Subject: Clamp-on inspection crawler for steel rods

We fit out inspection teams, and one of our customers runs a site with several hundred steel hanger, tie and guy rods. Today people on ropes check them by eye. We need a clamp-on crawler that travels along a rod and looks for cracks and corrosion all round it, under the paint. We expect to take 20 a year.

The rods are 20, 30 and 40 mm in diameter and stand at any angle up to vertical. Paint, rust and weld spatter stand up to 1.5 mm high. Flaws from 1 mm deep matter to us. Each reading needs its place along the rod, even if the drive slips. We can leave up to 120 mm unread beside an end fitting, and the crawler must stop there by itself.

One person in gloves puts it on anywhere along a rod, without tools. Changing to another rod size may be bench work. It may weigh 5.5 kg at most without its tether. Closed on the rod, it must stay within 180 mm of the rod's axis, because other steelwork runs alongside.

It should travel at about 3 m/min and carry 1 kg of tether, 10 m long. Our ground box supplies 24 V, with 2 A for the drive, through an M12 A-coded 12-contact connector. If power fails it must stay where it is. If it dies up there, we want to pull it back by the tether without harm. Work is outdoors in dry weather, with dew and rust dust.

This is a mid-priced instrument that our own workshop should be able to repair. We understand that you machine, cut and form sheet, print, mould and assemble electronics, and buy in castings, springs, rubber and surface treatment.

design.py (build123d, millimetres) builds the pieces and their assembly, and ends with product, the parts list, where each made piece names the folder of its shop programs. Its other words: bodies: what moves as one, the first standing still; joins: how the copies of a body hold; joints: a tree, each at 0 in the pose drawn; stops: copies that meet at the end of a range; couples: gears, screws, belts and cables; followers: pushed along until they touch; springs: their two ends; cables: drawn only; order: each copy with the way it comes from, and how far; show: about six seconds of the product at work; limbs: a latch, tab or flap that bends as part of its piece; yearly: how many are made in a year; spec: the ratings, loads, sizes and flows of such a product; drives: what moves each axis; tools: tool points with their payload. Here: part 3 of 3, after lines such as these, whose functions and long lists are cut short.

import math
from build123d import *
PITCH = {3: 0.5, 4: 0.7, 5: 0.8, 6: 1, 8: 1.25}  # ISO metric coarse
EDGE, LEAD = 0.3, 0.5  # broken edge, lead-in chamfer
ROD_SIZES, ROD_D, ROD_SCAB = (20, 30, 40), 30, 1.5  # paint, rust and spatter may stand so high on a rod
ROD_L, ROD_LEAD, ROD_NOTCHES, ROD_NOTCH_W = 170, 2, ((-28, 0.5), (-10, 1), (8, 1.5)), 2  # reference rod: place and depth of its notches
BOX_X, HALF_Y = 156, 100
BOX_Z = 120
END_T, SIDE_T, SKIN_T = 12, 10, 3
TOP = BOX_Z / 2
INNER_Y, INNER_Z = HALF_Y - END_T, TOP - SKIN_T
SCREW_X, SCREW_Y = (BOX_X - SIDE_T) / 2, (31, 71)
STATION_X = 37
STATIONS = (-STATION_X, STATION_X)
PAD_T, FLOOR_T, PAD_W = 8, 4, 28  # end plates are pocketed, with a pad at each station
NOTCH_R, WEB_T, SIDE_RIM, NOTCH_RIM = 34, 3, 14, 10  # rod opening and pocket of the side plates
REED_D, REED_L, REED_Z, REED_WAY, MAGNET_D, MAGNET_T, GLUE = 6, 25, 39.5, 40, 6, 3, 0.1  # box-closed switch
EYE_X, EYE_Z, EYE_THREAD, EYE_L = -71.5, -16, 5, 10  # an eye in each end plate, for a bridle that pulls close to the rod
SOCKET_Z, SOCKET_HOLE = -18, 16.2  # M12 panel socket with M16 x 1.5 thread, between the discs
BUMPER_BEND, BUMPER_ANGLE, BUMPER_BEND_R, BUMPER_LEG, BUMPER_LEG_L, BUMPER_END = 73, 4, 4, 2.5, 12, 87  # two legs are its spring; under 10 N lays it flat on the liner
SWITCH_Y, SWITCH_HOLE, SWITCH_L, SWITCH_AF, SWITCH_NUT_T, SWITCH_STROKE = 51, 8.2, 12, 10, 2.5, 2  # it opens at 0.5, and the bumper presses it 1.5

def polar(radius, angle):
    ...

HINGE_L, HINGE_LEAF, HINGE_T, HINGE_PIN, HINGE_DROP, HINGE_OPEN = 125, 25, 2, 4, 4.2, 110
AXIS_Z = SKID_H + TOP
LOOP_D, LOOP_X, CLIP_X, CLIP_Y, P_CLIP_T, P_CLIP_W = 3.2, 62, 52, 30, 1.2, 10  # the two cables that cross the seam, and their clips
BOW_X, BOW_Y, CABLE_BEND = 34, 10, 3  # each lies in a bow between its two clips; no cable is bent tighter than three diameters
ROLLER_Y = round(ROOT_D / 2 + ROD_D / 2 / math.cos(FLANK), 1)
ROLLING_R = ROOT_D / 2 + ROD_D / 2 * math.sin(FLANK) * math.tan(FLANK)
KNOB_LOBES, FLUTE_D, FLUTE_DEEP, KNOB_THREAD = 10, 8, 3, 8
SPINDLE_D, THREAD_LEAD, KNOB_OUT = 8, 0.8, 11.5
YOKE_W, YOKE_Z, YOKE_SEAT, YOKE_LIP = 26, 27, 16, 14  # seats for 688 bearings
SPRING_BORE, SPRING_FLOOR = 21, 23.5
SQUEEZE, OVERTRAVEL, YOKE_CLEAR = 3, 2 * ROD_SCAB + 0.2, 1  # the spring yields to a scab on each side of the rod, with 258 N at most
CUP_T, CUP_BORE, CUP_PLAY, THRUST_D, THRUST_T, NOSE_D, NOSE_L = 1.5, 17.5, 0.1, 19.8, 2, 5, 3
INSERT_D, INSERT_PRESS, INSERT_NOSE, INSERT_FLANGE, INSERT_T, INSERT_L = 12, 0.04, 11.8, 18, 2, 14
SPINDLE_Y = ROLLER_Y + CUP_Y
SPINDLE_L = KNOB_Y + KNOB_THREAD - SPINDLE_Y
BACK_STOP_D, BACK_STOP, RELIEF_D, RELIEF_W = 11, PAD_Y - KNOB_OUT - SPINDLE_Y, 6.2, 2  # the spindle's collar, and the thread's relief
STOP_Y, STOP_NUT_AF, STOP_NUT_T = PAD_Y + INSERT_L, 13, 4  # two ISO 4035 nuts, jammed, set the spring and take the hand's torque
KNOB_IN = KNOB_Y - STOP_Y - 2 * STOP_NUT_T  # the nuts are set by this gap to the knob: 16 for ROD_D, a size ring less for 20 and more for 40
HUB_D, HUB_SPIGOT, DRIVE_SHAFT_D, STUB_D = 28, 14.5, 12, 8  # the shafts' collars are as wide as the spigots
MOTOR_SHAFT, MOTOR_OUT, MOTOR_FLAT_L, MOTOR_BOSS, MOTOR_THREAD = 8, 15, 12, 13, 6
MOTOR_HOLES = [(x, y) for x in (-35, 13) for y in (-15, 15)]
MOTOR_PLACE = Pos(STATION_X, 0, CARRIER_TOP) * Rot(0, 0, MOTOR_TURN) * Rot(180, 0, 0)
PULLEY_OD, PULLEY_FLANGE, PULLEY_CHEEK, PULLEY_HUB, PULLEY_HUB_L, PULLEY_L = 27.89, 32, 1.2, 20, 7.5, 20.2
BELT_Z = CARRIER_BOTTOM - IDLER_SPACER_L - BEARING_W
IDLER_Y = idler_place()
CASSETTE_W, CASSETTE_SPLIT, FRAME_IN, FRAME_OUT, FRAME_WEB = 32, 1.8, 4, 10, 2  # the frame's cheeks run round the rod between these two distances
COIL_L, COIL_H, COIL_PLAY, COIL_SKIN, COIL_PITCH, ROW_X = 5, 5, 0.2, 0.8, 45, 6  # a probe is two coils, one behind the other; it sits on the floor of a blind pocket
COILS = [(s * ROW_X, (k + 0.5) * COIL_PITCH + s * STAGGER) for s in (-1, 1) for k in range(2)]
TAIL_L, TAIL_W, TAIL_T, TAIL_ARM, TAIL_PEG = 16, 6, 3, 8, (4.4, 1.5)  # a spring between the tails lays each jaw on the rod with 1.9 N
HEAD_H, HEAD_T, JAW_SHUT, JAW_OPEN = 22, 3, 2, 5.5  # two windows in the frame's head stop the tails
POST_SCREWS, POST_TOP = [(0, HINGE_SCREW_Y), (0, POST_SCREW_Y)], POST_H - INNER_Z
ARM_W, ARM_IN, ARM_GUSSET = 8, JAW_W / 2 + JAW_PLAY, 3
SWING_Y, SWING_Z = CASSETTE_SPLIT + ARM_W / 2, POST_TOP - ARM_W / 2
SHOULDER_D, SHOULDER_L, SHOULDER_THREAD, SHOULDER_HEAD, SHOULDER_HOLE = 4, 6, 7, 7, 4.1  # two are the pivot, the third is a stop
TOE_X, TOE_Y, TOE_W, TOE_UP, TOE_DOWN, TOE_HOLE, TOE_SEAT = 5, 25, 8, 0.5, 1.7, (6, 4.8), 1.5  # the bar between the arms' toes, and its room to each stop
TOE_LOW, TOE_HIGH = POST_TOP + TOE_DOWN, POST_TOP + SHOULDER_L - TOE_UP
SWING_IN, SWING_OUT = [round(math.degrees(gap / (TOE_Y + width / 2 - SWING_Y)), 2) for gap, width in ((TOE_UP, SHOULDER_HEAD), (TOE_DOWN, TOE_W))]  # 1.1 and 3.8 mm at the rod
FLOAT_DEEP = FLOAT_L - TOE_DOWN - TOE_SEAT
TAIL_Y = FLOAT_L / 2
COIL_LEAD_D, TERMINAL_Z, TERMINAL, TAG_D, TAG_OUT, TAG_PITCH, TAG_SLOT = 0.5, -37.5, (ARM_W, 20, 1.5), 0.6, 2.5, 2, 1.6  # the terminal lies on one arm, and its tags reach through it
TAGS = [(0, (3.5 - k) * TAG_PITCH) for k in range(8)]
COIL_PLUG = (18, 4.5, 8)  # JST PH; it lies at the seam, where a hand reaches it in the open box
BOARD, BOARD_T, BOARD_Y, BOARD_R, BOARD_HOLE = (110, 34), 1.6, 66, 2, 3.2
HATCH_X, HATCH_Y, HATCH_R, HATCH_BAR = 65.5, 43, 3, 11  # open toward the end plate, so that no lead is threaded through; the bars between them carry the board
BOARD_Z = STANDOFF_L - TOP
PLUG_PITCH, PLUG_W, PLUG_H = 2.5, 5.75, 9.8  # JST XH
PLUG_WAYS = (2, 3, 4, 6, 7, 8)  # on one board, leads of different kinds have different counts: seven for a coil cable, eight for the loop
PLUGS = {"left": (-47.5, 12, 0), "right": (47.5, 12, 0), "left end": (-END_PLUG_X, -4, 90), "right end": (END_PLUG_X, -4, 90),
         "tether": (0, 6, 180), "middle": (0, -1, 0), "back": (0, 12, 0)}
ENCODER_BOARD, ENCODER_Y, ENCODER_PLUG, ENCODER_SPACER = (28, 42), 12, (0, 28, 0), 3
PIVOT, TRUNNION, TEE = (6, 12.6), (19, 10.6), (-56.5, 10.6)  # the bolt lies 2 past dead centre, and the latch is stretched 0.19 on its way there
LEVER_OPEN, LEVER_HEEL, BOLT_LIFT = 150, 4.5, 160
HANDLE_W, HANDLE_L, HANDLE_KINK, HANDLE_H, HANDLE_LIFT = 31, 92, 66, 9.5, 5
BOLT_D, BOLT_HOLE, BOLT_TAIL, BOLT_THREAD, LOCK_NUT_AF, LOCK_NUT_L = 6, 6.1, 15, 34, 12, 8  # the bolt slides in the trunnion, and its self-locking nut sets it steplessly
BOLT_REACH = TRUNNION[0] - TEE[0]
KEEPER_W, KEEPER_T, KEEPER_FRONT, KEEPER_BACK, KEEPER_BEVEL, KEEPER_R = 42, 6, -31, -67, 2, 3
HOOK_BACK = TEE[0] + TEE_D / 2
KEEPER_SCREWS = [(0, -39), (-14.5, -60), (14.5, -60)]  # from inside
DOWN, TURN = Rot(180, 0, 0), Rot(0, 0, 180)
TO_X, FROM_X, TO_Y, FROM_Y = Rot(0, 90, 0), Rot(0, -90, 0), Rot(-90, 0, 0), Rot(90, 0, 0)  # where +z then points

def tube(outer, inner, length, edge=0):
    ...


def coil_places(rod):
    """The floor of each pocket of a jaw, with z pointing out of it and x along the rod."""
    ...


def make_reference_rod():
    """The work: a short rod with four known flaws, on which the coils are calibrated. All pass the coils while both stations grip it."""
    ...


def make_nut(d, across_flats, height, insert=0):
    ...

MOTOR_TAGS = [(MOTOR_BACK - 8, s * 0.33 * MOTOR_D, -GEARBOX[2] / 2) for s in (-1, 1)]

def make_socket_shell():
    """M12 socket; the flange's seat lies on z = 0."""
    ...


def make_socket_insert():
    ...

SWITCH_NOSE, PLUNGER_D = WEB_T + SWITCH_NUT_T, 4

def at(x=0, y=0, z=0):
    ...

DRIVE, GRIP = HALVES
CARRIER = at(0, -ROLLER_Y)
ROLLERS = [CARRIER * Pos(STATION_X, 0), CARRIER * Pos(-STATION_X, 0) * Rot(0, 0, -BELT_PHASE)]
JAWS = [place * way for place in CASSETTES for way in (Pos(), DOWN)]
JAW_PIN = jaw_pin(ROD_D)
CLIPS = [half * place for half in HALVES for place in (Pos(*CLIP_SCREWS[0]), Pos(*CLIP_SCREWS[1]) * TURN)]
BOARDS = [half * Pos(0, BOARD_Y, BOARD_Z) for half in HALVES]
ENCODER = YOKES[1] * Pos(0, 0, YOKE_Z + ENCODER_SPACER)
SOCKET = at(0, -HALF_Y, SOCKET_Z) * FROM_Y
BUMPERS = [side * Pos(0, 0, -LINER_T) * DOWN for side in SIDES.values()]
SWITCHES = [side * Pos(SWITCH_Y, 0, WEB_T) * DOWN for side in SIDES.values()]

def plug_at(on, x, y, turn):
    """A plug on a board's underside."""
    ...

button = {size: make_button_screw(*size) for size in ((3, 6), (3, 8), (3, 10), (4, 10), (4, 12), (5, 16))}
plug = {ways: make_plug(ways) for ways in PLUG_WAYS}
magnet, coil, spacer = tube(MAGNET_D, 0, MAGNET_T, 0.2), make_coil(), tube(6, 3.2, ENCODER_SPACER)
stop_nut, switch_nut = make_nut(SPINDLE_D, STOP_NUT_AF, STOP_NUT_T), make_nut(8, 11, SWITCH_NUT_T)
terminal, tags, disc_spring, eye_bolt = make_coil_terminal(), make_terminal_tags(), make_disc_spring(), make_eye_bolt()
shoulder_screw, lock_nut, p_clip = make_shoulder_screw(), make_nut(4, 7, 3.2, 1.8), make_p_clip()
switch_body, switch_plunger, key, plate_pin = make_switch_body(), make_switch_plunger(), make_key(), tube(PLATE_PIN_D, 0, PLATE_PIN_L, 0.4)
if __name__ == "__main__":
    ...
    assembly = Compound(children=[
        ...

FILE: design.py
        *[plug_at(BOARDS[1], *PLUGS[name]) * plug[7] for name in ("left end", "middle")],  # Plug 7-way
        *[plug_at(BOARDS[k], *PLUGS[name]) * plug[2] for k, name in ((0, "right"), (1, "left"), (1, "right"))],  # Plug 2-way
        plug_at(BOARDS[0], *PLUGS["right end"]) * plug[3],  # Plug 3-way-1
        plug_at(BOARDS[0], *PLUGS["tether"]) * plug[6],  # Plug 6-way-1
        plug_at(BOARDS[1], *PLUGS["back"]) * plug[4],  # Plug 4-way-1
        ENCODER * Pos(*ENCODER_PLUG[:2], BOARD_T) * plug[4],  # Plug 4-way-2
        plug_at(BOARDS[0], *PLUGS["left"]) * plug[4],  # Plug 4-way-3
        *[place * Pos(0, 0, -INNER_Z) * p_clip for place in CLIPS],  # Cable clip
        *[place * Pos(0, 0, -TOP) * DOWN * button[4, 12] for place in CLIPS],  # Clip screw
        *[place * Pos(0, 0, 2 * P_CLIP_T - INNER_Z) * lock_nut for place in CLIPS],  # Clip nut
        SOCKET * make_socket_shell(),  # Socket shell-1
        SOCKET * make_socket_insert(),  # Socket insert-1
        SOCKET * Pos(0, 0, -FLOOR_T - 3) * make_nut(16, 19, 3),  # Socket nut-1
        *[at(EYE_X, s * HALF_Y, EYE_Z) * way * eye_bolt for s, way in ((-1, FROM_Y), (1, TO_Y))],  # Tether eye
        *[place * switch_body for place in SWITCHES],  # End switch
        *[place * switch_plunger for place in SWITCHES],  # End switch plunger
        *[place * Pos(0, 0, WEB_T) * switch_nut for place in SWITCHES],  # End switch nut
        at(SCREW_X, -LEAD, REED_Z) * FROM_Y * tube(REED_D, 0, REED_L, EDGE),  # Reed switch-1
        at(SCREW_X, LEAD, REED_Z) * TO_Y * magnet,  # Reed magnet-1
        at() * TO_X * make_reference_rod(),  # Reference rod-1
    ])


# ================================================================ product
def copies(name, *numbers):
    return [f"{name}-{k}" for k in numbers]


def span(name, first, last):
    return copies(name, *range(first, last + 1))


def point(x, y, z):
    return [x, y, AXIS_Z + z]


def made(name, material, finish, **more):
    return {name: {"folder": name.lower().replace(" ", "_"), "material": material, "finish": finish, **more}}


def thread(d, start, end, male=True, pitch=None):
    ends = [[0, 0, p] if isinstance(p, (int, float)) else list(p) for p in (start, end)]
    return {"male": male, "d": d, "pitch": pitch or PITCH[d], "from": ends[0], "to": ends[1]}


def unit(name, material, finish, grams, *threads, **more):
    return {"bought": name, "material": material, "finish": finish, "grams": grams, **({"threads": list(threads)} if threads else {}), **more}


def standard(name):
    return {"bought": name, "finish": "stainless steel"}


def sunk_screw(length):
    return unit(f"countersunk screw DIN 965 M4x{length}, cross recess, A2", STEEL, "stainless steel", round(0.3 + 0.08 * length, 1), thread(4, -2, -length))


def put(names, way=None, travel=30, **more):
    return {"put": [names] if isinstance(names, str) else names, **({"from": way, "travel": travel} if way else {}), **more}


def group(name, *steps):
    return {"group": name, "steps": list(steps)}


def pair(k):
    return 2 * k - 1, 2 * k


ALLOY, SHEET, STEEL, FREE_STEEL, LEAF = "aluminium 6061-T6", "aluminium 5052-H32", "stainless steel 304", "stainless steel 303", "stainless spring steel 301"
MOTOR = "worm gear motor 24 V 30 rpm, 1.8 N m, 58 x 40, shaft 8 mm"
HINGE = "continuous hinge 50 x 2, 125 long, stainless, 3 screws a leaf"
SOCKET_NAME = "M12 A-coded panel socket, 12 contacts, 30 V 1.5 A, IP67"
SWITCH = "sealed plunger limit switch M8 x 1, 1 N, opens at 0.5, stroke 2, normally closed, 24 V 0.1 A, IP67"
TAG_BOARD = "terminal board 8 x 20 with JST PH header and plug, 8 ways, 8 solder tags"
SPACER = "aluminium round spacer M3 x 3, plain, outside 6"
LATCH = "adjustable toggle latch with T bolt M6, self-locking nut, keeper and padlock lug, stainless, 1000 N"
X, Y, Z, NX, NY, NZ = [1, 0, 0], [0, 1, 0], [0, 0, 1], [-1, 0, 0], [0, -1, 0], [0, 0, -1]

# Screws without a lock nut go in with medium threadlocker, but for the two disc screws, which are undone by hand and kept tight by their disc springs.
# The latch's nut is run up until the T bar lies in its hooks with the lever shut, and then on until the lever asks 12 N at its tip: the bolt keeps 300 to 450 N.
# Pressed pins and bushes go in with retaining compound; spindles, cups, guide pins and latch pivots are greased.
pieces = {
    **made("Disc end plate", ALLOY, "aluminium"), **made("Knob end plate", ALLOY, "aluminium"),
    **made("Drive front side", ALLOY, "aluminium"), **made("Drive rear side", ALLOY, "aluminium"),
    **made("Grip front side", ALLOY, "aluminium"), **made("Grip rear side", ALLOY, "aluminium"),
    **made("Keeper plate", SHEET, "#8a8a8c aluminium"), **made("Latch plate", SHEET, "#8a8a8c aluminium"), **made("Hinge plate", SHEET, "#8a8a8c aluminium"),
    **made("Skid", SHEET, "aluminium"), **made("Liner", "PA6", "white plastic"),
    **made("Grip liner", "PA6", "white plastic"), **made("Board cover", "PA12", "grey plastic"),
    **made("Drive bumper", LEAF, "stainless steel"), **made("Grip bumper", LEAF, "stainless steel"),
    **made("Backing plate", STEEL, "stainless steel"),
    **made("Spindle", FREE_STEEL, "stainless steel", threads=[thread(SPINDLE_D, BACK_STOP + RELIEF_W, SPINDLE_L)]),
    **made("Threaded insert", "phosphor bronze", "bronze", threads=[thread(SPINDLE_D, 0, INSERT_L, False)]),
    **made("Yoke", ALLOY, "aluminium"), **made("Grip spring", "spring steel", "zinc steel"), **made("Spring cup", "phosphor bronze", "bronze"),

    **made("Guide bush", "phosphor bronze", "bronze"),
    **made("Pressure roller", "PA6", "white plastic"), **made("Pressure shaft", FREE_STEEL, "stainless steel"), **made("Support ring", FREE_STEEL, "stainless steel"),
    **made("Disc", ALLOY, "aluminium"), **made("Disc collar", ALLOY, "#161618 aluminium"), **made("Size ring", ALLOY, "#161618 aluminium"),
    **made("Carrier", ALLOY, "aluminium"), **made("Bearing plate", ALLOY, "aluminium"),
    **made("Hollow shaft", FREE_STEEL, "stainless steel"), **made("Second shaft", FREE_STEEL, "stainless steel"),
    **made("Drive hub", ALLOY, "aluminium"), **made("Tyre", "rubber NBR", "black rubber"), **made("Idler spacer", FREE_STEEL, "stainless steel"),
    **made("Cassette", "PA12", "grey plastic"), **made("Cassette jaw", "PA12", "grey plastic"),
    **made("Cassette post", ALLOY, "aluminium"), **made("Cassette spring", STEEL, "stainless steel"),
    **made("Controller board", "FR4", "green plastic"), **made("Preamplifier board", "FR4", "green plastic"), **made("Encoder board", "FR4", "green plastic"),
    **made("Reference rod", "steel C45", "blackened steel"),
    "Face screw": sunk_screw(10), "Skid screw": sunk_screw(25), "Corner screw": sunk_screw(20), "Base sunk screw": sunk_screw(10),
    "Keeper screw": sunk_screw(8), "Motor screw": standard("ISO7380 M4x10"), "Post screw": standard("ISO7380 M4x10"),
    "Liner screw": standard("ISO7380 M3x10"), "Encoder screw": standard("ISO7380 M3x10"), "Board screw": standard("ISO7380 M3x6"),
    "Bumper screw": standard("ISO7380 M3x10"), "Cover screw": standard("ISO7380 M3x8"), "Jaw pin": standard("ISO2338 4x32"),
    "Hinge screw": standard("ISO7380 M4x12"), "Clip screw": standard("ISO7380 M4x12"), "Base button screw": standard("ISO7380 M4x10"),
    "Hinge nut": standard("ISO10511 M4"), "Clip nut": standard("ISO10511 M4"), "Idler screw": standard("ISO4017 M5x25"), "Idler nut": standard("ISO7040 M5"),
    "Stop nut": standard("ISO4035 M8"),
    "Pressure set screw": standard("ISO4026 M4x10"), "Pulley set screw": standard("ISO4026 M4x6"),
    "Seam pin": standard("ISO2338 4x12"), "Guide pin": standard("ISO2338 6x45"), "Carrier pin": standard("ISO2338 5x24"),
    "Disc stud": standard("ROD M6x45"), "Standoff": standard("STANDOFF M3x10"),
    "Encoder magnet": unit("disc magnet 6 x 2.5, magnetised across, neodymium N35", "neodymium magnet", "nickel", 0.53), "Reed magnet": {"bought": "MAGNET 6x3"},
    "Yoke bearing inner ring": {"bought": "BEARING 688"}, "Yoke bearing outer ring": {"bought": "BEARING 688"},
    "Carrier bearing inner ring": {"bought": "BEARING 6801"}, "Carrier bearing outer ring": {"bought": "BEARING 6801"},
    "Idler inner ring": {"bought": "BEARING 625"}, "Idler outer ring": {"bought": "BEARING 625"},
    **{name: unit(LATCH, STEEL, "stainless steel", grams) for name, grams in (("Latch base", 52), ("Latch handle", 56), ("Pivot rivet", 1.8), ("Pivot washer", 0.4),
                                                                              ("Trunnion", 17), ("Trunnion pin", 1.5), ("Tee bar", 20))},
    "Draw bolt": unit(LATCH, STEEL, "stainless steel", 19.5, thread(BOLT_D, 0, BOLT_THREAD)),
    "Bolt lock nut": unit(LATCH, STEEL, "stainless steel", 6, thread(BOLT_D, 0, LOCK_NUT_L, False)),
    "Keeper": unit(LATCH, STEEL, "stainless steel", 95, *[thread(4, (*p, 0), (*p, KEEPER_T), False) for p in KEEPER_SCREWS]),
    "Disc spring": unit("disc spring DIN 2093 A, 12.5 x 6.2 x 0.7, 660 N", "spring steel 51CrV4", "phosphated, dark grey", 0.51, flexible=True),
    "Hinge pin leaf": unit(HINGE, STEEL, "stainless steel", 77), "Hinge free leaf": unit(HINGE, STEEL, "stainless steel", 56),
    "Knob": unit("lobed knob 45, M8 threaded bush", "bakelite", "black plastic", 28, thread(SPINDLE_D, 0, KNOB_THREAD + 1, False)),
    "Retaining ring": unit("bore circlip DIN 472 21 x 1, groove 22 x 1.1", "stainless spring steel 301", "stainless steel", 0.9, flexible=True),
    "Key": unit("parallel key DIN6885 A 4 x 4 x 10, stainless A4", "stainless steel 316", "stainless steel", 1.1),
    "Bearing plate screw": standard("ISO7380 M5x16"), "Bearing plate pin": standard("ISO2338 4x16"),
    "Yoke circlip": unit("bore circlip DIN 472 16 x 1, groove 16.8 x 1.1", "stainless spring steel 301", "stainless steel", 0.6, flexible=True),
    "Gearbox": unit(MOTOR, "zinc alloy", "zinc alloy", 230, *[thread(4, (*p, 0), (*p, -MOTOR_THREAD), False) for p in MOTOR_HOLES]),
    "Motor": unit(MOTOR, "nickel steel", "nickel", 160), "Motor tags": unit(MOTOR, "brass", "brass", 0.22), "Motor shaft": unit(MOTOR, "steel", "steel", 18.7),
    "Pulley": unit("timing pulley HTD 3M, 30 teeth, 9 mm belt, bore 8", "aluminium 6061", "aluminium", 24.3,
                   *[thread(4, (a * STUB_D / 2, b * STUB_D / 2, PULLEY_HUB_L / 2), (a * PULLEY_HUB / 2, b * PULLEY_HUB / 2, PULLEY_HUB_L / 2), False) for a, b in ((1, 0), (0, 1))]),
    "Belt": unit("timing belt round-tooth 3 mm, 9 wide, endless, 240 long, 80 teeth", "rubber", "black rubber", 4.7, flexible=True),
    "Coil": unit("differential eddy current probe 6 x 5 x 5, two coils of 1 mH on a ferrite core, with leads", "copper", "copper", 0.8),
    "Coil terminal": unit(TAG_BOARD, "PA6", "white plastic", 1.1), "Terminal tags": unit(TAG_BOARD, "brass", "brass", 0.12),
    "Shoulder screw": unit("shoulder screw 4 x 6, M3, A2-70", STEEL, "stainless steel", 1.7, thread(3, 0, -SHOULDER_THREAD)),
    "Encoder spacer": unit(SPACER, "aluminium 6061", "aluminium", 0.2), "Bumper spacer": unit(SPACER, "aluminium 6061", "aluminium", 0.2),
    **{f"Plug {ways}-way": unit(f"JST XH header with plug, {ways} ways, 3 A", "PA6", "white plastic", round(0.2 * ways + 0.1, 1)) for ways in PLUG_WAYS},
    "Cable clip": unit("nylon loop clip for 3.2 mm cable, M4", "PA6", "black plastic", 0.6),
    "Socket shell": unit(SOCKET_NAME, "brass, nickel plated", "nickel", 18, thread(16, -15, 0, pitch=1.5), thread(12, -5, 4, False, 1)),
    "Socket insert": unit(SOCKET_NAME, "pa66", "black plastic", 3.6),
    "Socket nut": unit(SOCKET_NAME, "brass, nickel plated", "nickel", 2.8, thread(16, 0, 3, False, 1.5)),
    "Tether eye": unit("eye bolt M5 x 10, ring 20, stainless A2", STEEL, "stainless steel", 10, thread(EYE_THREAD, 0, -EYE_L)),
    "End switch": unit(SWITCH, STEEL, "stainless steel", 7, thread(8, 0, SWITCH_NOSE, pitch=1)), "End switch plunger": unit(SWITCH, STEEL, "stainless steel", 0.7),
    "End switch nut": unit(SWITCH, STEEL, "stainless steel", 1.1, thread(8, 0, SWITCH_NUT_T, False, 1)),
    "Reed switch": unit("sealed reed switch 6 x 25, normally open, 24 V 0.1 A", "ABS", "black plastic", 1.5),
}

bodies = {
    "drive half": ["Disc end plate-1"],
    "grip half": ["Knob end plate-1", "Grip front side-1", "Grip rear side-1", "Latch plate-1", "Hinge plate-2", "Hinge free leaf-1", "Latch base-1", "Backing plate-1",
                  "Cassette post-2", "Cassette spring-2", "Post screw-2", "Preamplifier board-1", "Plug 4-way-1", "Reed magnet-1",
                  "Board cover-2", "Tether eye-2", *copies("Plug 2-way", 2, 3),
                  *[c for n in ("Skid", "Hinge nut", "Cable clip", "Clip screw", "Clip nut", "End switch", "End switch nut") for c in copies(n, 3, 4)],
                  *[c for n in ("Face screw", "Skid screw", "Corner screw", "Liner screw", "Bumper screw", "Bumper spacer", "Standoff", "Board screw", "Cover screw") for c in span(n, 5, 8)],
                  *[c for n in ("Pivot rivet", "Pivot washer", "Base button screw", "Base sunk screw", "Threaded insert", "Grip liner", "Grip bumper") for c in copies(n, 1, 2)],
                  *span("Hinge screw", 4, 6), *span("Shoulder screw", 4, 6), "Plug 8-way-2", *copies("Plug 7-way", 1, 2), *span("Guide pin", 1, 4)],
    "lever": ["Latch handle-1"],
    "draw bolt": ["Trunnion-1", "Draw bolt-1", "Tee bar-1", "Bolt lock nut-1", *copies("Trunnion pin", 1, 2)],  # the nut draws the bolt through the trunnion to set the latch
    "idler": copies("Idler outer ring", 1, 2),
    "rod": ["Reference rod-1"],
}
for k in (1, 2):
    bodies |= {
        f"knob {k}": [f"Knob-{k}", f"Spindle-{k}"],
        f"stop {k}": copies("Stop nut", *pair(k)),  # each nut turns by itself until two spanners jam them
        f"cup {k}": [f"Spring cup-{k}"],
        f"yoke {k}": [f"Yoke-{k}", f"Grip spring-{k}", f"Retaining ring-{k}", f"Support ring-{k}", f"Yoke circlip-{k}",
                      *[c for n in ("Guide bush", "Yoke bearing outer ring") for c in copies(n, *pair(k))]],
        f"pressure roller {k}": [f"Pressure roller-{k}", f"Pressure shaft-{k}", f"Pressure set screw-{k}", *copies("Yoke bearing inner ring", *pair(k))],
        f"drive roller {k}": [f"Drive hub-{k}", f"Tyre-{k}", f"Key-{k}", f"Pulley-{k}", *copies("Pulley set screw", *pair(k)), *copies("Carrier bearing inner ring", *pair(k))],
        f"cassette {k}": [f"Cassette-{k}", f"Jaw pin-{k}", f"Coil terminal-{k}", f"Terminal tags-{k}"],
    }
for j in range(1, 5):
    bodies |= {f"jaw {j}": [f"Cassette jaw-{j}", *span("Coil", 4 * j - 3, 4 * j)], f"end plunger {j}": [f"End switch plunger-{j}"]}
bodies["jaw 2"] += ["Cassette spring-3"]
bodies["jaw 4"] += ["Cassette spring-4"]
bodies["drive roller 1"] += ["Hollow shaft-1", "Motor shaft-1"]
bodies["drive roller 2"] += ["Second shaft-1"]
bodies["pressure roller 2"] += ["Encoder magnet-1"]
bodies["yoke 2"] += ["Encoder board-1", "Plug 4-way-2", *copies("Encoder spacer", 1, 2), *copies("Encoder screw", 1, 2)]

SHAFTS = {1: "Hollow shaft-1", 2: "Second shaft-1"}
BOARD_NAMES = {1: "Controller board-1", 2: "Preamplifier board-1"}
BOARD_PLUGS = {1: ["Plug 8-way-1", "Plug 6-way-1", "Plug 4-way-3", "Plug 3-way-1", "Plug 2-way-1"],
               2: ["Plug 8-way-2", *copies("Plug 7-way", 1, 2), "Plug 4-way-1", *copies("Plug 2-way", 2, 3)]}
LINER_NAMES, BUMPER_NAMES = [[*copies(drive, 1, 2), *copies(grip, 1, 2)] for drive, grip in (("Liner", "Grip liner"), ("Drive bumper", "Grip bumper"))]
HALF_NAMES = {1: "drive half", 2: "grip half"}
joins = [["Tee bar-1", "Draw bolt-1", "weld"], *[[pin, "Trunnion-1", "press"] for pin in copies("Trunnion pin", 1, 2)],  # as the latch is sold
         ["Seam pin-1", "Drive front side-1", "press"], ["Seam pin-2", "Drive rear side-1", "press"],
         ["Reed switch-1", "Drive front side-1", "glue"], ["Reed magnet-1", "Grip front side-1", "glue"], ["Encoder magnet-1", "Pressure shaft-2", "glue"],
         *[[plug, BOARD_NAMES[k], "solder"] for k in (1, 2) for plug in BOARD_PLUGS[k]], ["Plug 4-way-2", "Encoder board-1", "solder"]]  # the headers only; their plugs pull out
for k in (1, 2):
    joins += [[f"Threaded insert-{k}", "Knob end plate-1", "press"], [f"Carrier pin-{k}", "Disc end plate-1", "press"], [f"Bearing plate pin-{k}", "Carrier-1", "press"],
              [f"Tyre-{k}", f"Drive hub-{k}", "glue"], [f"Knob-{k}", f"Spindle-{k}", "glue"], [f"Disc stud-{k}", f"Disc-{k}", "glue"],  # the tyre is bonded; knob and stud are screwed and threadlocked
              *[[clip, f"Yoke-{k}", "snap"] for clip in (f"Retaining ring-{k}", f"Yoke circlip-{k}")],  # closed with pliers, and let go in their grooves
              [f"Coil terminal-{k}", f"Cassette-{k}", "glue"], [f"Jaw pin-{k}", f"Cassette-{k}", "press"],
              *[[standoff, f"Hinge plate-{k}", "press"] for standoff in span("Standoff", 4 * k - 3, 4 * k)]]  # the standoffs clinch themselves into the sheet
    for j in pair(k):
        joins += [[f"Guide pin-{j}", "Knob end plate-1", "press"], [f"Guide bush-{j}", f"Yoke-{k}", "press"],
                  [f"Yoke bearing inner ring-{j}", f"Pressure shaft-{k}", "press"], [f"Carrier bearing inner ring-{j}", SHAFTS[k], "press"],
                  *[[probe, f"Cassette jaw-{j}", "glue"] for probe in span("Coil", 4 * j - 3, 4 * j)]]


def joint(name, kind, on, moves, place, axis, reach=None, **more):
    return {"name": name, "type": kind, "on": on, "moves": moves, "at": place, "axis": axis, **({"range": reach} if reach else {}), **more}


def turns(mm):
    return mm / PITCH[SPINDLE_D] * 360


UNLATCHED = {"latch": LEVER_OPEN, "draw bolt": BOLT_LIFT}
joints = [
    joint("hinge", "hinge", "drive half", "grip half", point(0, 0, -TOP - HINGE_DROP), NX, [0, HINGE_OPEN], after=UNLATCHED, lifted=True, holds_by="hand"),  # shut, the latch holds it
    joint("latch", "hinge", "grip half", "lever", point(0, PIVOT[0], TOP + PIVOT[1]), X, [0, LEVER_OPEN], holds_by="hand"),  # shut, the bolt's pull holds it past dead centre, and its lug takes a padlock
    joint("draw bolt", "hinge", "lever", "draw bolt", point(0, TRUNNION[0], TOP + TRUNNION[1]), NX, [0, BOLT_LIFT], holds_by="hand"),  # unhooked, it swings freely, further with the lever open than shut
    joint("drive", "hinge", "drive half", "drive roller 1", point(STATION_X, -ROLLER_Y, 0), NZ),
    joint("second roller", "hinge", "drive half", "drive roller 2", point(-STATION_X, -ROLLER_Y, 0), NZ),
    joint("idler", "hinge", "drive half", "idler", point(0, -ROLLER_Y - IDLER_Y, BELT_Z), Z),
    joint("travel", "slide", "drive half", "rod", point(0, 0, 0), X, [STATION_X - ROD_L / 2 + 3, ROD_L / 2 - STATION_X - 3], comes_out=True, loose=True),
]
stops = [{"joint": "hinge", "at": 0, "between": ["Grip front side-1", "Drive front side-1"]}, {"joint": "hinge", "at": HINGE_OPEN, "between": ["Skid-4", "Skid-1"]},
         {"joint": "latch", "at": 0, "between": ["Latch handle-1", "Latch base-1"]}, {"joint": "latch", "at": LEVER_OPEN, "between": ["Latch handle-1", "Latch base-1"]}]
couples = [{"follows": "second roller", "drive": "drive", "between": ["Pulley-2", "Pulley-1"], "belt": "Belt-1"},
           {"follows": "idler", "drive": "drive", "between": ["Idler outer ring-1", "Pulley-1"], "belt": "Belt-1", "crossed": True},
           {"follows": "travel", "drive": "drive", "between": ["Reference rod-1", "Tyre-1"], "friction": True}]
followers, springs = [{"joint": "draw bolt", "between": ["Tee bar-1", "Keeper-1"], "pushed": True}], []
for k, x in enumerate(STATIONS, 1):
    side = (-1, 1)[k - 1]
    joints += [
        joint(f"knob {k}", "screw", "grip half", f"knob {k}", point(x, HALF_Y, 0), Y, [-turns(KNOB_IN), turns(KNOB_OUT)], pitch=PITCH[SPINDLE_D],
              after={**UNLATCHED, "hinge": HINGE_OPEN, f"stop {k}": turns(KNOB_IN)}),
        joint(f"stop {k}", "screw", f"knob {k}", f"stop {k}", point(x, STOP_Y, 0), Y, [0, turns(KNOB_IN)], pitch=PITCH[SPINDLE_D]),
        # the yoke runs on the grip half's pins and the cup in the yoke; the yoke's travel is counted from the cup
        joint(f"cup {k}", "slide", "grip half", f"cup {k}", point(x, SPINDLE_Y, 0), Y, [-KNOB_IN, KNOB_OUT]),
        joint(f"yoke {k}", "slide", f"cup {k}", f"yoke {k}", point(x, ROLLER_Y, 0), Y, [-SQUEEZE, OVERTRAVEL]),
        joint(f"pressure roller {k}", "hinge", f"yoke {k}", f"pressure roller {k}", point(x, ROLLER_Y, 0), Z),
        joint(f"cassette {k}", "hinge", HALF_NAMES[k], f"cassette {k}", point(0, side * SWING_Y, SWING_Z), [-side, 0, 0], [-SWING_IN, SWING_OUT]),
    ]
    stops += [{"joint": f"knob {k}", "at": -turns(KNOB_IN), "between": [f"Stop nut-{2 * k - 1}", f"Threaded insert-{k}"]},
              {"joint": f"knob {k}", "at": turns(KNOB_OUT), "between": [f"Spindle-{k}", f"Threaded insert-{k}"]},
              {"joint": f"stop {k}", "at": turns(KNOB_IN), "between": [f"Stop nut-{2 * k}", f"Knob-{k}"]},
              {"joint": f"yoke {k}", "at": OVERTRAVEL, "between": [f"Yoke-{k}", f"Spring cup-{k}"]},
              {"joint": f"yoke {k}", "at": -SQUEEZE, "between": [f"Retaining ring-{k}", f"Spindle-{k}"]},
              {"joint": f"cassette {k}", "at": -SWING_IN, "between": [f"Cassette-{k}", f"Shoulder screw-{3 * k}"]},
              {"joint": f"cassette {k}", "at": SWING_OUT, "between": [f"Cassette-{k}", f"Cassette post-{k}"]}]
    couples += [{"follows": f"pressure roller {k}", "drive": "travel", "between": [f"Pressure roller-{k}", "Reference rod-1"], "friction": True}]
    followers += [{"joint": f"cup {k}", "between": [f"Spring cup-{k}", f"Spindle-{k}"], "toward": 1},
                  {"joint": f"yoke {k}", "between": [f"Pressure roller-{k}", "Reference rod-1"], "toward": -1},
                  {"joint": f"cassette {k}", "between": [f"Cassette jaw-{2 * k - 1}", "Reference rod-1"], "toward": -1}]
    springs += [{"copy": f"Grip spring-{k}", "from": [f"yoke {k}", point(x, ROLLER_Y + SPRING_FLOOR, 0)], "to": [f"cup {k}", point(x, SPINDLE_Y - CUP_T, 0)]}]
    springs += [{"copy": f"Cassette spring-{k}", "from": [HALF_NAMES[k], point(-side * TOE_X, side * TOE_Y, POST_TOP - FLOAT_DEEP)],
                 "to": [f"cassette {k}", point(-side * TOE_X, side * TOE_Y, TOE_LOW + TOE_SEAT)]}]
    springs += [{"copy": f"Cassette spring-{k + 2}", "from": [f"jaw {2 * k}", point(0, side * (JAW_PIN + TAIL_ARM), -TAIL_Y)],
                 "to": [f"jaw {2 * k - 1}", point(0, side * (JAW_PIN + TAIL_ARM), TAIL_Y)]}]
    for j, up in zip(pair(k), (1, -1)):
        joints += [joint(f"jaw {j}", "hinge", f"cassette {k}", f"jaw {j}", point(0, side * JAW_PIN, 0), [-side * up, 0, 0], [-JAW_SHUT, JAW_OPEN])]
        stops += [{"joint": f"jaw {j}", "at": end, "between": [f"Cassette jaw-{j}", f"Cassette-{k}"]} for end in (-JAW_SHUT, JAW_OPEN)]
        followers += [{"joint": f"jaw {j}", "between": [f"Cassette jaw-{j}", "Reference rod-1"], "toward": -1}]


def heading(place, *way):
    """Where a direction of a placed piece points."""
    return [round(v, 5) for v in (place * Pos(*way)).position - place.position]


limbs = []
for j, (leaf, switch) in enumerate(zip(BUMPERS, SWITCHES), 1):
    limbs += [{"name": f"bumper {j}", "of": BUMPER_NAMES[j - 1], "box": [[0, -BOX_Z / 2, -1], [BUMPER_BEND, BOX_Z / 2, SIDE_T]],
               "at": list((leaf * Pos(BUMPER_BEND, 0)).position), "axis": heading(leaf, 0, -1, 0), "range": [0, BUMPER_ANGLE]}]
    joints += [joint(f"end switch {j}", "slide", HALF_NAMES[(j + 1) // 2], f"end plunger {j}", list(switch.position), heading(switch, 0, 0, -1), [0, SWITCH_STROKE],
                     holds_by="load")]  # the switch's own spring returns it
    stops += [{"joint": f"bumper {j}", "at": BUMPER_ANGLE, "between": [f"bumper {j}", LINER_NAMES[j - 1]]}]
    followers += [{"joint": f"end switch {j}", "between": [f"End switch plunger-{j}", f"bumper {j}"], "toward": -1}]


def cable(d, colour, *stops_on_its_way):
    return {"d": d, "finish": f"{colour} plastic", "through": [[body, point(*[round(v, 3) for v in p]), [round(v, 4) for v in way]] for body, p, way in stops_on_its_way]}


def laid(d, colour, *corners):
    """A cable along straight runs from corner to corner, each a body and a point, with a round bend at every corner."""
    points, radius = [Vector(*p) for _, p in corners], CABLE_BEND * d
    runs = [(b - a).normalized() for a, b in zip(points, points[1:])]
    way = [(corners[0][0], points[0], runs[0])]
    for (body, _), corner, a, b in zip(corners[1:], points[1:], runs, runs[1:]):
        half = math.radians(a.get_angle(b) / 2)
        leg, sag = radius * math.tan(half), radius * (1 / math.cos(half) - 1)
        way += [(body, corner - a * leg, a), (body, corner + (b - a).normalized() * sag, (a + b).normalized()), (body, corner + b * leg, b)]
    way += [(corners[-1][0], points[-1], runs[-1])]
    return cable(d, colour, *[stop for stop, following in zip(way, way[1:]) if (following[1] - stop[1]).length > 0.1], way[-1])


def in_half(k, *points, body=None):
    """Corners that are given as they lie in the grip half (k = 2); in the drive half (k = 1) they are turned round."""
    side = (-1, 1)[k - 1]
    return [(body or HALF_NAMES[k], (side * x, side * y, z)) for x, y, z in points]


def into_plug(name, d, along=0):
    """The last two corners of a cable: its bend under a plug, and the plug. along is its place in the row of contacts."""
    x, y, turn = PLUGS[name]
    (u, v), top = polar(along * PLUG_PITCH, turn), BOARD_Z - PLUG_H
    return [(x + u, BOARD_Y + y + v, z) for z in (max(top - CABLE_BEND * d - 3, UNDER_Z), top)]


def round_the_board(name, d, along, aside=0):
    """Down between the board and the end plate, and in a loop under the board to a plug."""
    (x, y, z), plug = into_plug(name, d, along)
    return [(x + aside, BEHIND_Y, BOARD_Z + 8), (x + aside, BEHIND_Y, z), (x, y, z), plug]


def coil_lead(j, i):
    """Three twisted strands from a probe, along the jaw's back and past the other jaw to the tags; they hang free between jaw and frame."""
    k, up, (row, angle) = (j + 1) // 2, (-1, 1)[j % 2], COILS[i]
    row, angle, rank = up * row, up * angle, i % 2 + 2 * (j % 2)
    lane, back = math.copysign(ROW_X + 1.5 + rank, row), ROD_D / 2 + FRAME_OUT - COIL_LEAD_D
    way = [(f"jaw {j}", (row, *polar(ROD_D / 2 + COIL_SKIN + COIL_H, angle)), (0, *polar(1, angle)))]
    way += [(f"jaw {j}" if a * up > 0 else f"cassette {k}", (lane, *polar(back, a)), (0, *polar(1, a - 90))) for a in range(round(angle) - 12, -72, -20)]
    tag = ARM_IN - TAG_OUT, SWING_Y, TERMINAL_Z + TAGS[4 + 2 * (j % 2) + i // 2][1]
    way += [(f"cassette {k}", (lane / 2 + 1, SWING_Y - 1 - i % 2, -back - 2.5), (math.copysign(1, ROW_X - lane), 0, -2)), (f"cassette {k}", tag, X)]
    side = (-1, 1)[k - 1]
    return cable(COIL_LEAD_D, "yellow", *[(body, (side * p[0], side * p[1], p[2]), (side * w[0], side * w[1], w[2])) for body, p, w in way])


def from_cassette(k):
    return in_half(k, (CASSETTE_W / 2 + TERMINAL[2] + COIL_PLUG[2], SWING_Y, TERMINAL_Z), body=f"cassette {k}")


def from_seam(k, s, plugged=True):
    """One half of a bow, at the end s of a floor plate. From its clip the cable dives through the hatch, to the plug at that end of the board."""
    way = [(s * BOW_X, BOW_Y, LOOP_Z), (s * LOOP_X, BOW_Y, LOOP_Z)]
    if plugged:
        (x, y, z), plug = into_plug("left end" if s < 0 else "right end", LOOP_D)
        way += [(s * LOOP_X, HATCH_Y + 3, LOOP_Z), (s * LOOP_X, y, z), (x, y, z), plug]
    return in_half(k, *way)


def drive_coil_cable():
    """Screened, six cores: the two sides of the drive, and four channels. It runs along the wall to the far mouth of its clip."""
    turn, high = CLIP_Y + P_CLIP_W / 2 + CABLE_BEND * LOOP_D, LOOP_Z + 2 * CABLE_BEND * LOOP_D
    return laid(LOOP_D, "black", *from_cassette(1), *in_half(1, (LOOP_X, SWING_Y, TERMINAL_Z), (LOOP_X, turn, high), (LOOP_X, turn, LOOP_Z)),
                *from_seam(1, 1, False)[::-1], *from_seam(2, -1))


def grip_coil_cable():
    (x, y, z), plug = into_plug("middle", LOOP_D)
    front = y - 2 * CABLE_BEND * LOOP_D
    return laid(LOOP_D, "black", *from_cassette(2), *in_half(2, (STATION_X, SWING_Y, TERMINAL_Z), (STATION_X, front, TERMINAL_Z), (x, front, TERMINAL_Z), (x, front, z), (x, y, z), plug))


def motor_lead(j, colour):
    """Down the corner of the box, and round the board's end."""
    tag, beyond = [(DRIVE.inverse() * CARRIER * MOTOR_PLACE * Pos(*MOTOR_TAGS[j]) * Pos(-out, 0)).position for out in (0, 5)]
    (x, y, z), plug = into_plug("right end", 1.6, 2 * j - 1)
    lane = BOARD[0] / 2 + 4
    return laid(1.6, colour, *in_half(1, tag, beyond, (beyond.X, beyond.Y, 15), (LOOP_X + 1 - 3 * j, 68, 0), (lane, y + 8, -25), (lane, y, BOARD_Z + 5), (lane, y, z), (x, y, z), plug))


def socket_pair(j, colour):
    """A twisted pair from the socket's solder cups, long enough to hang out of the hatch: data, logic rail, motor rail."""
    way, cups = round_the_board("tether", 2.2, -2 * j), HALF_Y - 19
    return laid(2.2, colour, *in_half(1, (2.3 * j, cups, SOCKET_Z), (2.3 * j, cups - 7, SOCKET_Z), (way[0][0], cups - 7, SOCKET_Z - 14), *way))


def end_switch_lead(k, s, along, j, colour):
    """s is the end of the half, along the lead's contact in its plug, and j the lead: -1 or 1."""
    x = s * (BOX_X / 2 - WEB_T - SWITCH_L + 2.5)
    way = round_the_board("left" if s < 0 else "right", 1.3, along)
    return laid(1.3, colour, *in_half(k, (x, SWITCH_Y + j, -SWITCH_AF / 2), (x, SWITCH_Y + j, -26 + j), (x, BEHIND_Y - 12, -32 + j), (way[0][0], BEHIND_Y, -33 + j), *way[1:]))


def reed_lead(j, colour):
    """Out of the side plate's pocket, and down the corner of the box."""
    way, z = round_the_board("left", 1.3, 1 + j / 2), REED_Z + j
    return laid(1.3, colour, *in_half(1, (-SCREW_X, LEAD + REED_L, z), (-SCREW_X, REED_WAY + 6, z), (j - LOOP_X, 70 + j, z - 15), (j - LOOP_X, BEHIND_Y - 4, -10),
                                      (way[0][0], BEHIND_Y, -27), *way[1:]))


def encoder_pair(s, colour):
    """A twisted pair: one for the supply, one for A and B. It hangs slack between the yokes."""
    x, y, z = STATION_X + s * PLUG_PITCH, ROLLER_Y + ENCODER_PLUG[1], YOKE_Z + ENCODER_SPACER + BOARD_T + PLUG_H
    way, high = round_the_board("back", 1.8, s, aside=8), z + 10 + s
    return laid(1.8, colour, *in_half(2, (x, y, z), (x, y, high), body="yoke 2"), *in_half(2, (way[0][0], y + 3 * s, high), (way[0][0], y + 5, -15), *way))


# The electrics. A ground box on the tether, left out, gives two fused rails through the M12 socket:
#   VM 24 V 2 A, by way of its latching stop button, on two contacts a pole -> fuse F1 -> H bridge U3 (limit 1.2 A) -> motor leads.
#       The motor takes 0.6 A running and 2.5 A stalled; its worm holds the crawler when the rail is cut.
#       U2 reads the motor's current on the shunt R1, and cuts the drive when it stays at the limit or the encoder stands still.
#   24 V 0.1 A -> fuse F2 -> converter U1 -> 3.3 V 0.5 A for the controller U2, the RS-485 line U4, the coil reader and the encoder.
#   The tether's data pair -> plug J1 -> TVS array D4 -> terminator R3 -> U4.
#   The two coils of a probe follow each other on one track and are a half bridge, so that lift-off cancels. The two probes of a row in a jaw share a channel.
#       Probe -> terminal and its plug -> screened cable -> preamplifier board.
#       There U3 drives all bridges at 100 kHz, U2 picks a channel, and U1 reads its amplitude and phase: all eight in every 0.7 mm of travel.
#   I2C, encoder (A, B) and the grip half's end switches -> eight-core loop across the seam -> controller U2. Reed switch and the drive half's end switches -> U2.
# The box isn't sealed: it works in dry weather, and the boards are lacquered against dew and rust.
# With a board cover off, plugs, fuses and programming header lie open from below. A cassette comes out at the seam, and leaves its cable in the box.
LOOP_Z = P_CLIP_T + LOOP_D / 2 - INNER_Z
UNDER_Z, BEHIND_Y = BOARD_Z - PLUG_H - CABLE_BEND * LOOP_D, INNER_Y - 2.2
cables = [
    socket_pair(-1, "grey"), socket_pair(0, "blue"), socket_pair(1, "red"),
    motor_lead(0, "red"), motor_lead(1, "black"),
    laid(LOOP_D, "grey", *from_seam(1, -1)[::-1], *from_seam(2, 1)),
    reed_lead(-1, "black"), reed_lead(1, "white"),
    encoder_pair(-1, "grey"), encoder_pair(1, "red"),
    *[end_switch_lead(k, s, middle + j / 2, j, colour) for k, s, middle in ((1, -1, -1), (1, 1, 0), (2, -1, 0), (2, 1, 0)) for j, colour in ((-1, "black"), (1, "brown"))],
    *[coil_lead(j, i) for j in range(1, 5) for i in range(len(COILS))],
    drive_coil_cable(), grip_coil_cable(),
]


def bearing(name, k):
    return [f"{name} inner ring-{k}", f"{name} outer ring-{k}"]


def jaw_steps(j):
    probes = [put(f"Coil-{4 * j - 3 + i}", heading(JAWS[j - 1] * pocket, 0, 0, 1), 30) for i, pocket in enumerate(coil_places(ROD_D))]
    return group(f"jaw {j}", put(f"Cassette jaw-{j}"), *probes)


def cassette_steps(k):
    side = (-1, 1)[k - 1]
    pivots = [put(f"Shoulder screw-{3 * k - 2}", [-side, 0, 0], 20), put(f"Shoulder screw-{3 * k - 1}", [side, 0, 0], 20)]
    return [*map(jaw_steps, pair(k)), group(f"jaws {k}", put(f"@jaw {2 * k}"), put(f"Cassette spring-{k + 2}", Z, 20), put(f"@jaw {2 * k - 1}", Z, 20)),
            group(f"coil ring {k}", put(f"Cassette-{k}"), put([f"Coil terminal-{k}", f"Terminal tags-{k}"], [side, 0, 0], 15), put(f"@jaws {k}", [0, -side, 0], 50),
                  put(f"Jaw pin-{k}", [side, 0, 0], 35)),
            group(f"sensor {k}", put(f"Cassette post-{k}"), put(f"Cassette spring-{k}", Z, 20), put(f"@coil ring {k}", Z, 20), *pivots, put(f"Shoulder screw-{3 * k}", Z, 20))]


def yoke_steps(k):
    encoder = [put("Encoder magnet-1", Z, 10), put(copies("Encoder spacer", 1, 2), Z, 10), put("@encoder", Z, 10), put(copies("Encoder screw", 1, 2), Z, 20)]
    return group(f"yoke {k}", put(f"Yoke-{k}"), put(copies("Guide bush", *pair(k)), Y), put(bearing("Yoke bearing", 2 * k), NZ, 55), put(f"Pressure roller-{k}", NY, 45),
                 put(f"Pressure shaft-{k}", Z, 55), put(bearing("Yoke bearing", 2 * k - 1), NZ, 20), put(f"Support ring-{k}", NZ, 15), put(f"Yoke circlip-{k}", NZ, 15),
                 put(f"Pressure set screw-{k}", NY), put(f"Grip spring-{k}", Y), put(f"Spring cup-{k}", Y), put(f"Spindle-{k}", Y, 20), put(f"Retaining ring-{k}", Y, 70),
                 *(encoder if k == 2 else []))


def radial(k, x, y):
    """A direction that is fixed to drive roller k."""
    return tuple((ROLLERS[k - 1] * Pos(x, y)).position - ROLLERS[k - 1].position)


def roller_steps(k):
    return [group(f"roller {k}", put(f"Drive hub-{k}"), put(f"Tyre-{k}", Z, 40)),
            group(f"shaft {k}", put(SHAFTS[k]), put(f"Key-{k}", radial(k, 0, -1), 10), put(f"@roller {k}", NZ, 65),
                  put(bearing("Carrier bearing", 2 * k), Z, 10), put(bearing("Carrier bearing", 2 * k - 1), NZ, 35))]


def pulley_screws(k):
    return [put(f"Pulley set screw-{2 * k - 1}", radial(k, 0, 1), 15), put(f"Pulley set screw-{2 * k}", radial(k, 1, 0), 15)]


def side_steps(name, j, outward, *more):
    return group(name.lower(), put(f"{name}-1"), put([f"End switch-{j}", f"End switch plunger-{j}"], [-v for v in outward], 20), put(f"End switch nut-{j}", outward, 10),
                 put(LINER_NAMES[j - 1], outward, 20), put(copies("Liner screw", *pair(j)), outward, 15),
                 put(copies("Bumper spacer", *pair(j)), outward, 10), put(BUMPER_NAMES[j - 1], outward, 10), put(copies("Bumper screw", *pair(j)), outward, 15), *more)


def floor_steps(k):
    return [group(f"board {k}", put(BOARD_NAMES[k]), put(BOARD_PLUGS[k], NZ, 10)),
            group(f"floor {k}", put(f"Hinge plate-{k}"), put(span("Standoff", 4 * k - 3, 4 * k), NZ, 15), put(f"@board {k}", Z, 15), put(span("Board screw", 4 * k - 3, 4 * k), Z, 15),
                  put(copies("Cable clip", *pair(k)), Z, 15), put(copies("Clip screw", *pair(k)), NZ, 20), put(copies("Clip nut", *pair(k)), Z, 15))]


LATCH_LEVER = ["Latch handle-1", "Trunnion-1", *copies("Trunnion pin", 1, 2)]
order = [
    *roller_steps(1), *roller_steps(2),
    group("lower deck", put("Bearing plate-1"), put("Idler screw-1", Z, 35)),
    group("belt set", put(copies("Pulley", 1, 2)), put("Belt-1", in_place="wound")),  # the endless belt is laid round both pulleys
    group("drive unit", put("Carrier-1"), put(copies("Bearing plate pin", 1, 2), NZ, 15), put(["Gearbox-1", "Motor-1", "Motor tags-1", "Motor shaft-1"], Z), put(span("Motor screw", 1, 4), NZ, 50),
          put(["@shaft 1", "@shaft 2"], NZ, 50), put("@lower deck", NZ, 40), put(copies("Bearing plate screw", 1, 2), NZ),
          put("@belt set", NZ), *pulley_screws(1), *pulley_screws(2),
          put("Idler spacer-1", NZ), put(bearing("Idler", 2), NZ), put(bearing("Idler", 1), NZ), put("Idler nut-1", NZ, 15)),
    *cassette_steps(1), *cassette_steps(2),
    *[group(f"disc {k}", put(f"Disc-{k}"), put(f"Disc stud-{k}", Y, 15), put(f"Disc spring-{k}", Y, 45), put(f"Disc collar-{k}", Y, 50), put(f"Size ring-{k}", Y, 40)) for k in (1, 2)],
    side_steps("Drive front side", 1, X, put("Seam pin-1", Y, 15), put("Reed switch-1", Y)), side_steps("Drive rear side", 2, NX, put("Seam pin-2", Y, 15)),
    side_steps("Grip front side", 3, X, put("Reed magnet-1", NY, 10)), side_steps("Grip rear side", 4, NX),
    group("encoder", put("Encoder board-1"), put("Plug 4-way-2", Z, 10)), yoke_steps(1), yoke_steps(2),
    group("grip frame", put("Knob end plate-1"), put(copies("Threaded insert", 1, 2), NY, 20), put(span("Guide pin", 1, 4), NY, 20), put("@yoke 1", NY, 70), put("@yoke 2", NY, 70),
          put(copies("Stop nut", 1, 3), Y, 35), put(copies("Stop nut", 2, 4), Y, 35), put(copies("Knob", 1, 2), Y, 15), put("Tether eye-2", Y, 15),
          put("@grip front side", X), put("@grip rear side", NX), put(span("Corner screw", 5, 8), Y)),
    *floor_steps(1), *floor_steps(2),
    group("floor", put(["Hinge pin leaf-1", "Hinge free leaf-1"]), put("@floor 1", Z, 15), put("@floor 2", Z, 15), put(copies("Hinge screw", 1, 3, 4, 6), NZ, 20), put(span("Hinge nut", 1, 4), Z, 15)),
    group("keeper cover", put("Keeper plate-1"), put("Keeper-1", Z, 15), put(span("Keeper screw", 1, 3), NZ, 15)),
    group("latch cover", put("Latch plate-1"), put(["Latch base-1", *LATCH_LEVER, *copies("Pivot rivet", 1, 2), *copies("Pivot washer", 1, 2)], Z, 15), put("Backing plate-1", NZ, 15),
          put([*copies("Base button screw", 1, 2), *copies("Base sunk screw", 1, 2)], Z, 15, aside={name: [0, -HANDLE_L, HANDLE_L] for name in LATCH_LEVER})),  # with the lever swung open
    put("Disc end plate-1"), put(copies("Carrier pin", 1, 2), Y, 15), put(["Socket shell-1", "Socket insert-1"], NY), put("Socket nut-1", Y, 20), put("Tether eye-1", NY, 15),
    put(copies("Size ring", 3, 4), Y, 15), put("@drive unit", Y), put(["@disc 1", "@disc 2"], NY, 55),
    put("@drive front side", X), put("@drive rear side", NX), put(span("Corner screw", 1, 4), NY), put("@floor", NZ), put(copies("Skid", 1, 2), NZ, 15), put(span("Skid screw", 1, 4), NZ),
    put("@sensor 1", path=[[0, 45, 0], [0, 0, 120]]), put("@sensor 2", path=[[0, 8, 0], [0, 0, 120]]), put([*copies("Hinge screw", 2, 5), *copies("Post screw", 1, 2)], NZ, 20),
    put("@grip frame", Y, 100), put(copies("Skid", 3, 4), NZ, 15), put(span("Skid screw", 5, 8), NZ),
    put(copies("Board cover", 1, 2), NZ, 20), put(span("Cover screw", 1, 8), NZ, 20),  # the plugs are mated first, through the hatches
    put("@keeper cover", Z, 15), put("@latch cover", Z, 15), put(span("Face screw", 1, 8), Z, 15),
    put(["Draw bolt-1", "Tee bar-1"], NY, 40), put("Bolt lock nut-1", path=[[0, 10, 0], [0, 0, 30]]),  # set with the bolt raised clear of the keeper
    put("Reference rod-1", X, ROD_L),  # a long rod is laid into the open box
]


def unlatching(angle):
    """The lever at that angle, and the draw bolt swung so that its T bar slides just over the keeper."""
    arm = Vector(TRUNNION[0] - PIVOT[0], TRUNNION[1] - PIVOT[1]).rotate(Axis.Z, angle)
    dip = math.degrees(math.asin((PIVOT[1] + arm.Y - TEE[1]) / BOLT_REACH))
    return {"latch": angle, "draw bolt": round(angle - dip, 1)}

def both_knobs(mm):
    return {"knob 1": turns(mm), "knob 2": turns(mm)}


LATCH_STEPS = (20, 40, 60, 80, 100, 125, LEVER_OPEN)
CRAWL = 120
show = [
    *[{"move": {"drive": angle}, "seconds": seconds, "steady": True} for angle, seconds in ((CRAWL, 0.75), (-CRAWL, 1.5), (0, 0.75))],
    {"move": both_knobs(7.5), "seconds": 0.6},
    *[{"move": unlatching(a), "seconds": 0.08, "steady": True} for a in LATCH_STEPS], {"move": UNLATCHED, "seconds": 0.1},
    {"move": {"hinge": 70}, "seconds": 0.8}, {"move": {"hinge": 0}, "seconds": 0.8},
    *[{"move": unlatching(a), "seconds": 0.07, "steady": True} for a in (*LATCH_STEPS[::-1], 0)],
    {"move": both_knobs(0), "seconds": 0.6},
]

product = {
    "name": "Rod inspection crawler",
    "yearly": 20,
    "pieces": pieces,
    "bodies": bodies,
    "joins": joins,
    "joints": joints,
    "limbs": limbs,
    "stops": stops,
    "couples": couples,
    "followers": followers,
    "springs": springs,
    "drives": [{"joint": "drive", "by": ["Gearbox-1", "Motor shaft-1"], "rated": 1.8, "peak": 3.6, "speed": 162, "brake": True}],  # the self-locking worm is its only brake
    "tools": [{"on": "Cassette-1", "at": point(0, 0, 0), "payload_kg": 1}],  # the middle of the coil ring; the payload is the tether, which hangs on the eye
    "cables": cables,
    "order": order,
    "show": show,
    "spec": {
        "grams": 5500,  # an estimate: 4.6 kg, and the reference rod
        "volts": 24,
        "watts": 17,
        "loads": [{"on": "Keeper-1", "newtons": 1000, "way": Y, "at": point(0, HOOK_BACK, TOP + TEE[1])},  # the latch's rating
                  {"on": "Tether eye-1", "newtons": 250, "way": NX}],
        "work": [{"drive": "drive", "by": "motor", "out": "travel", "travel": round(2 * math.pi * ROLLING_R), "newtons": 75, "rated": 1800}],
    },
}
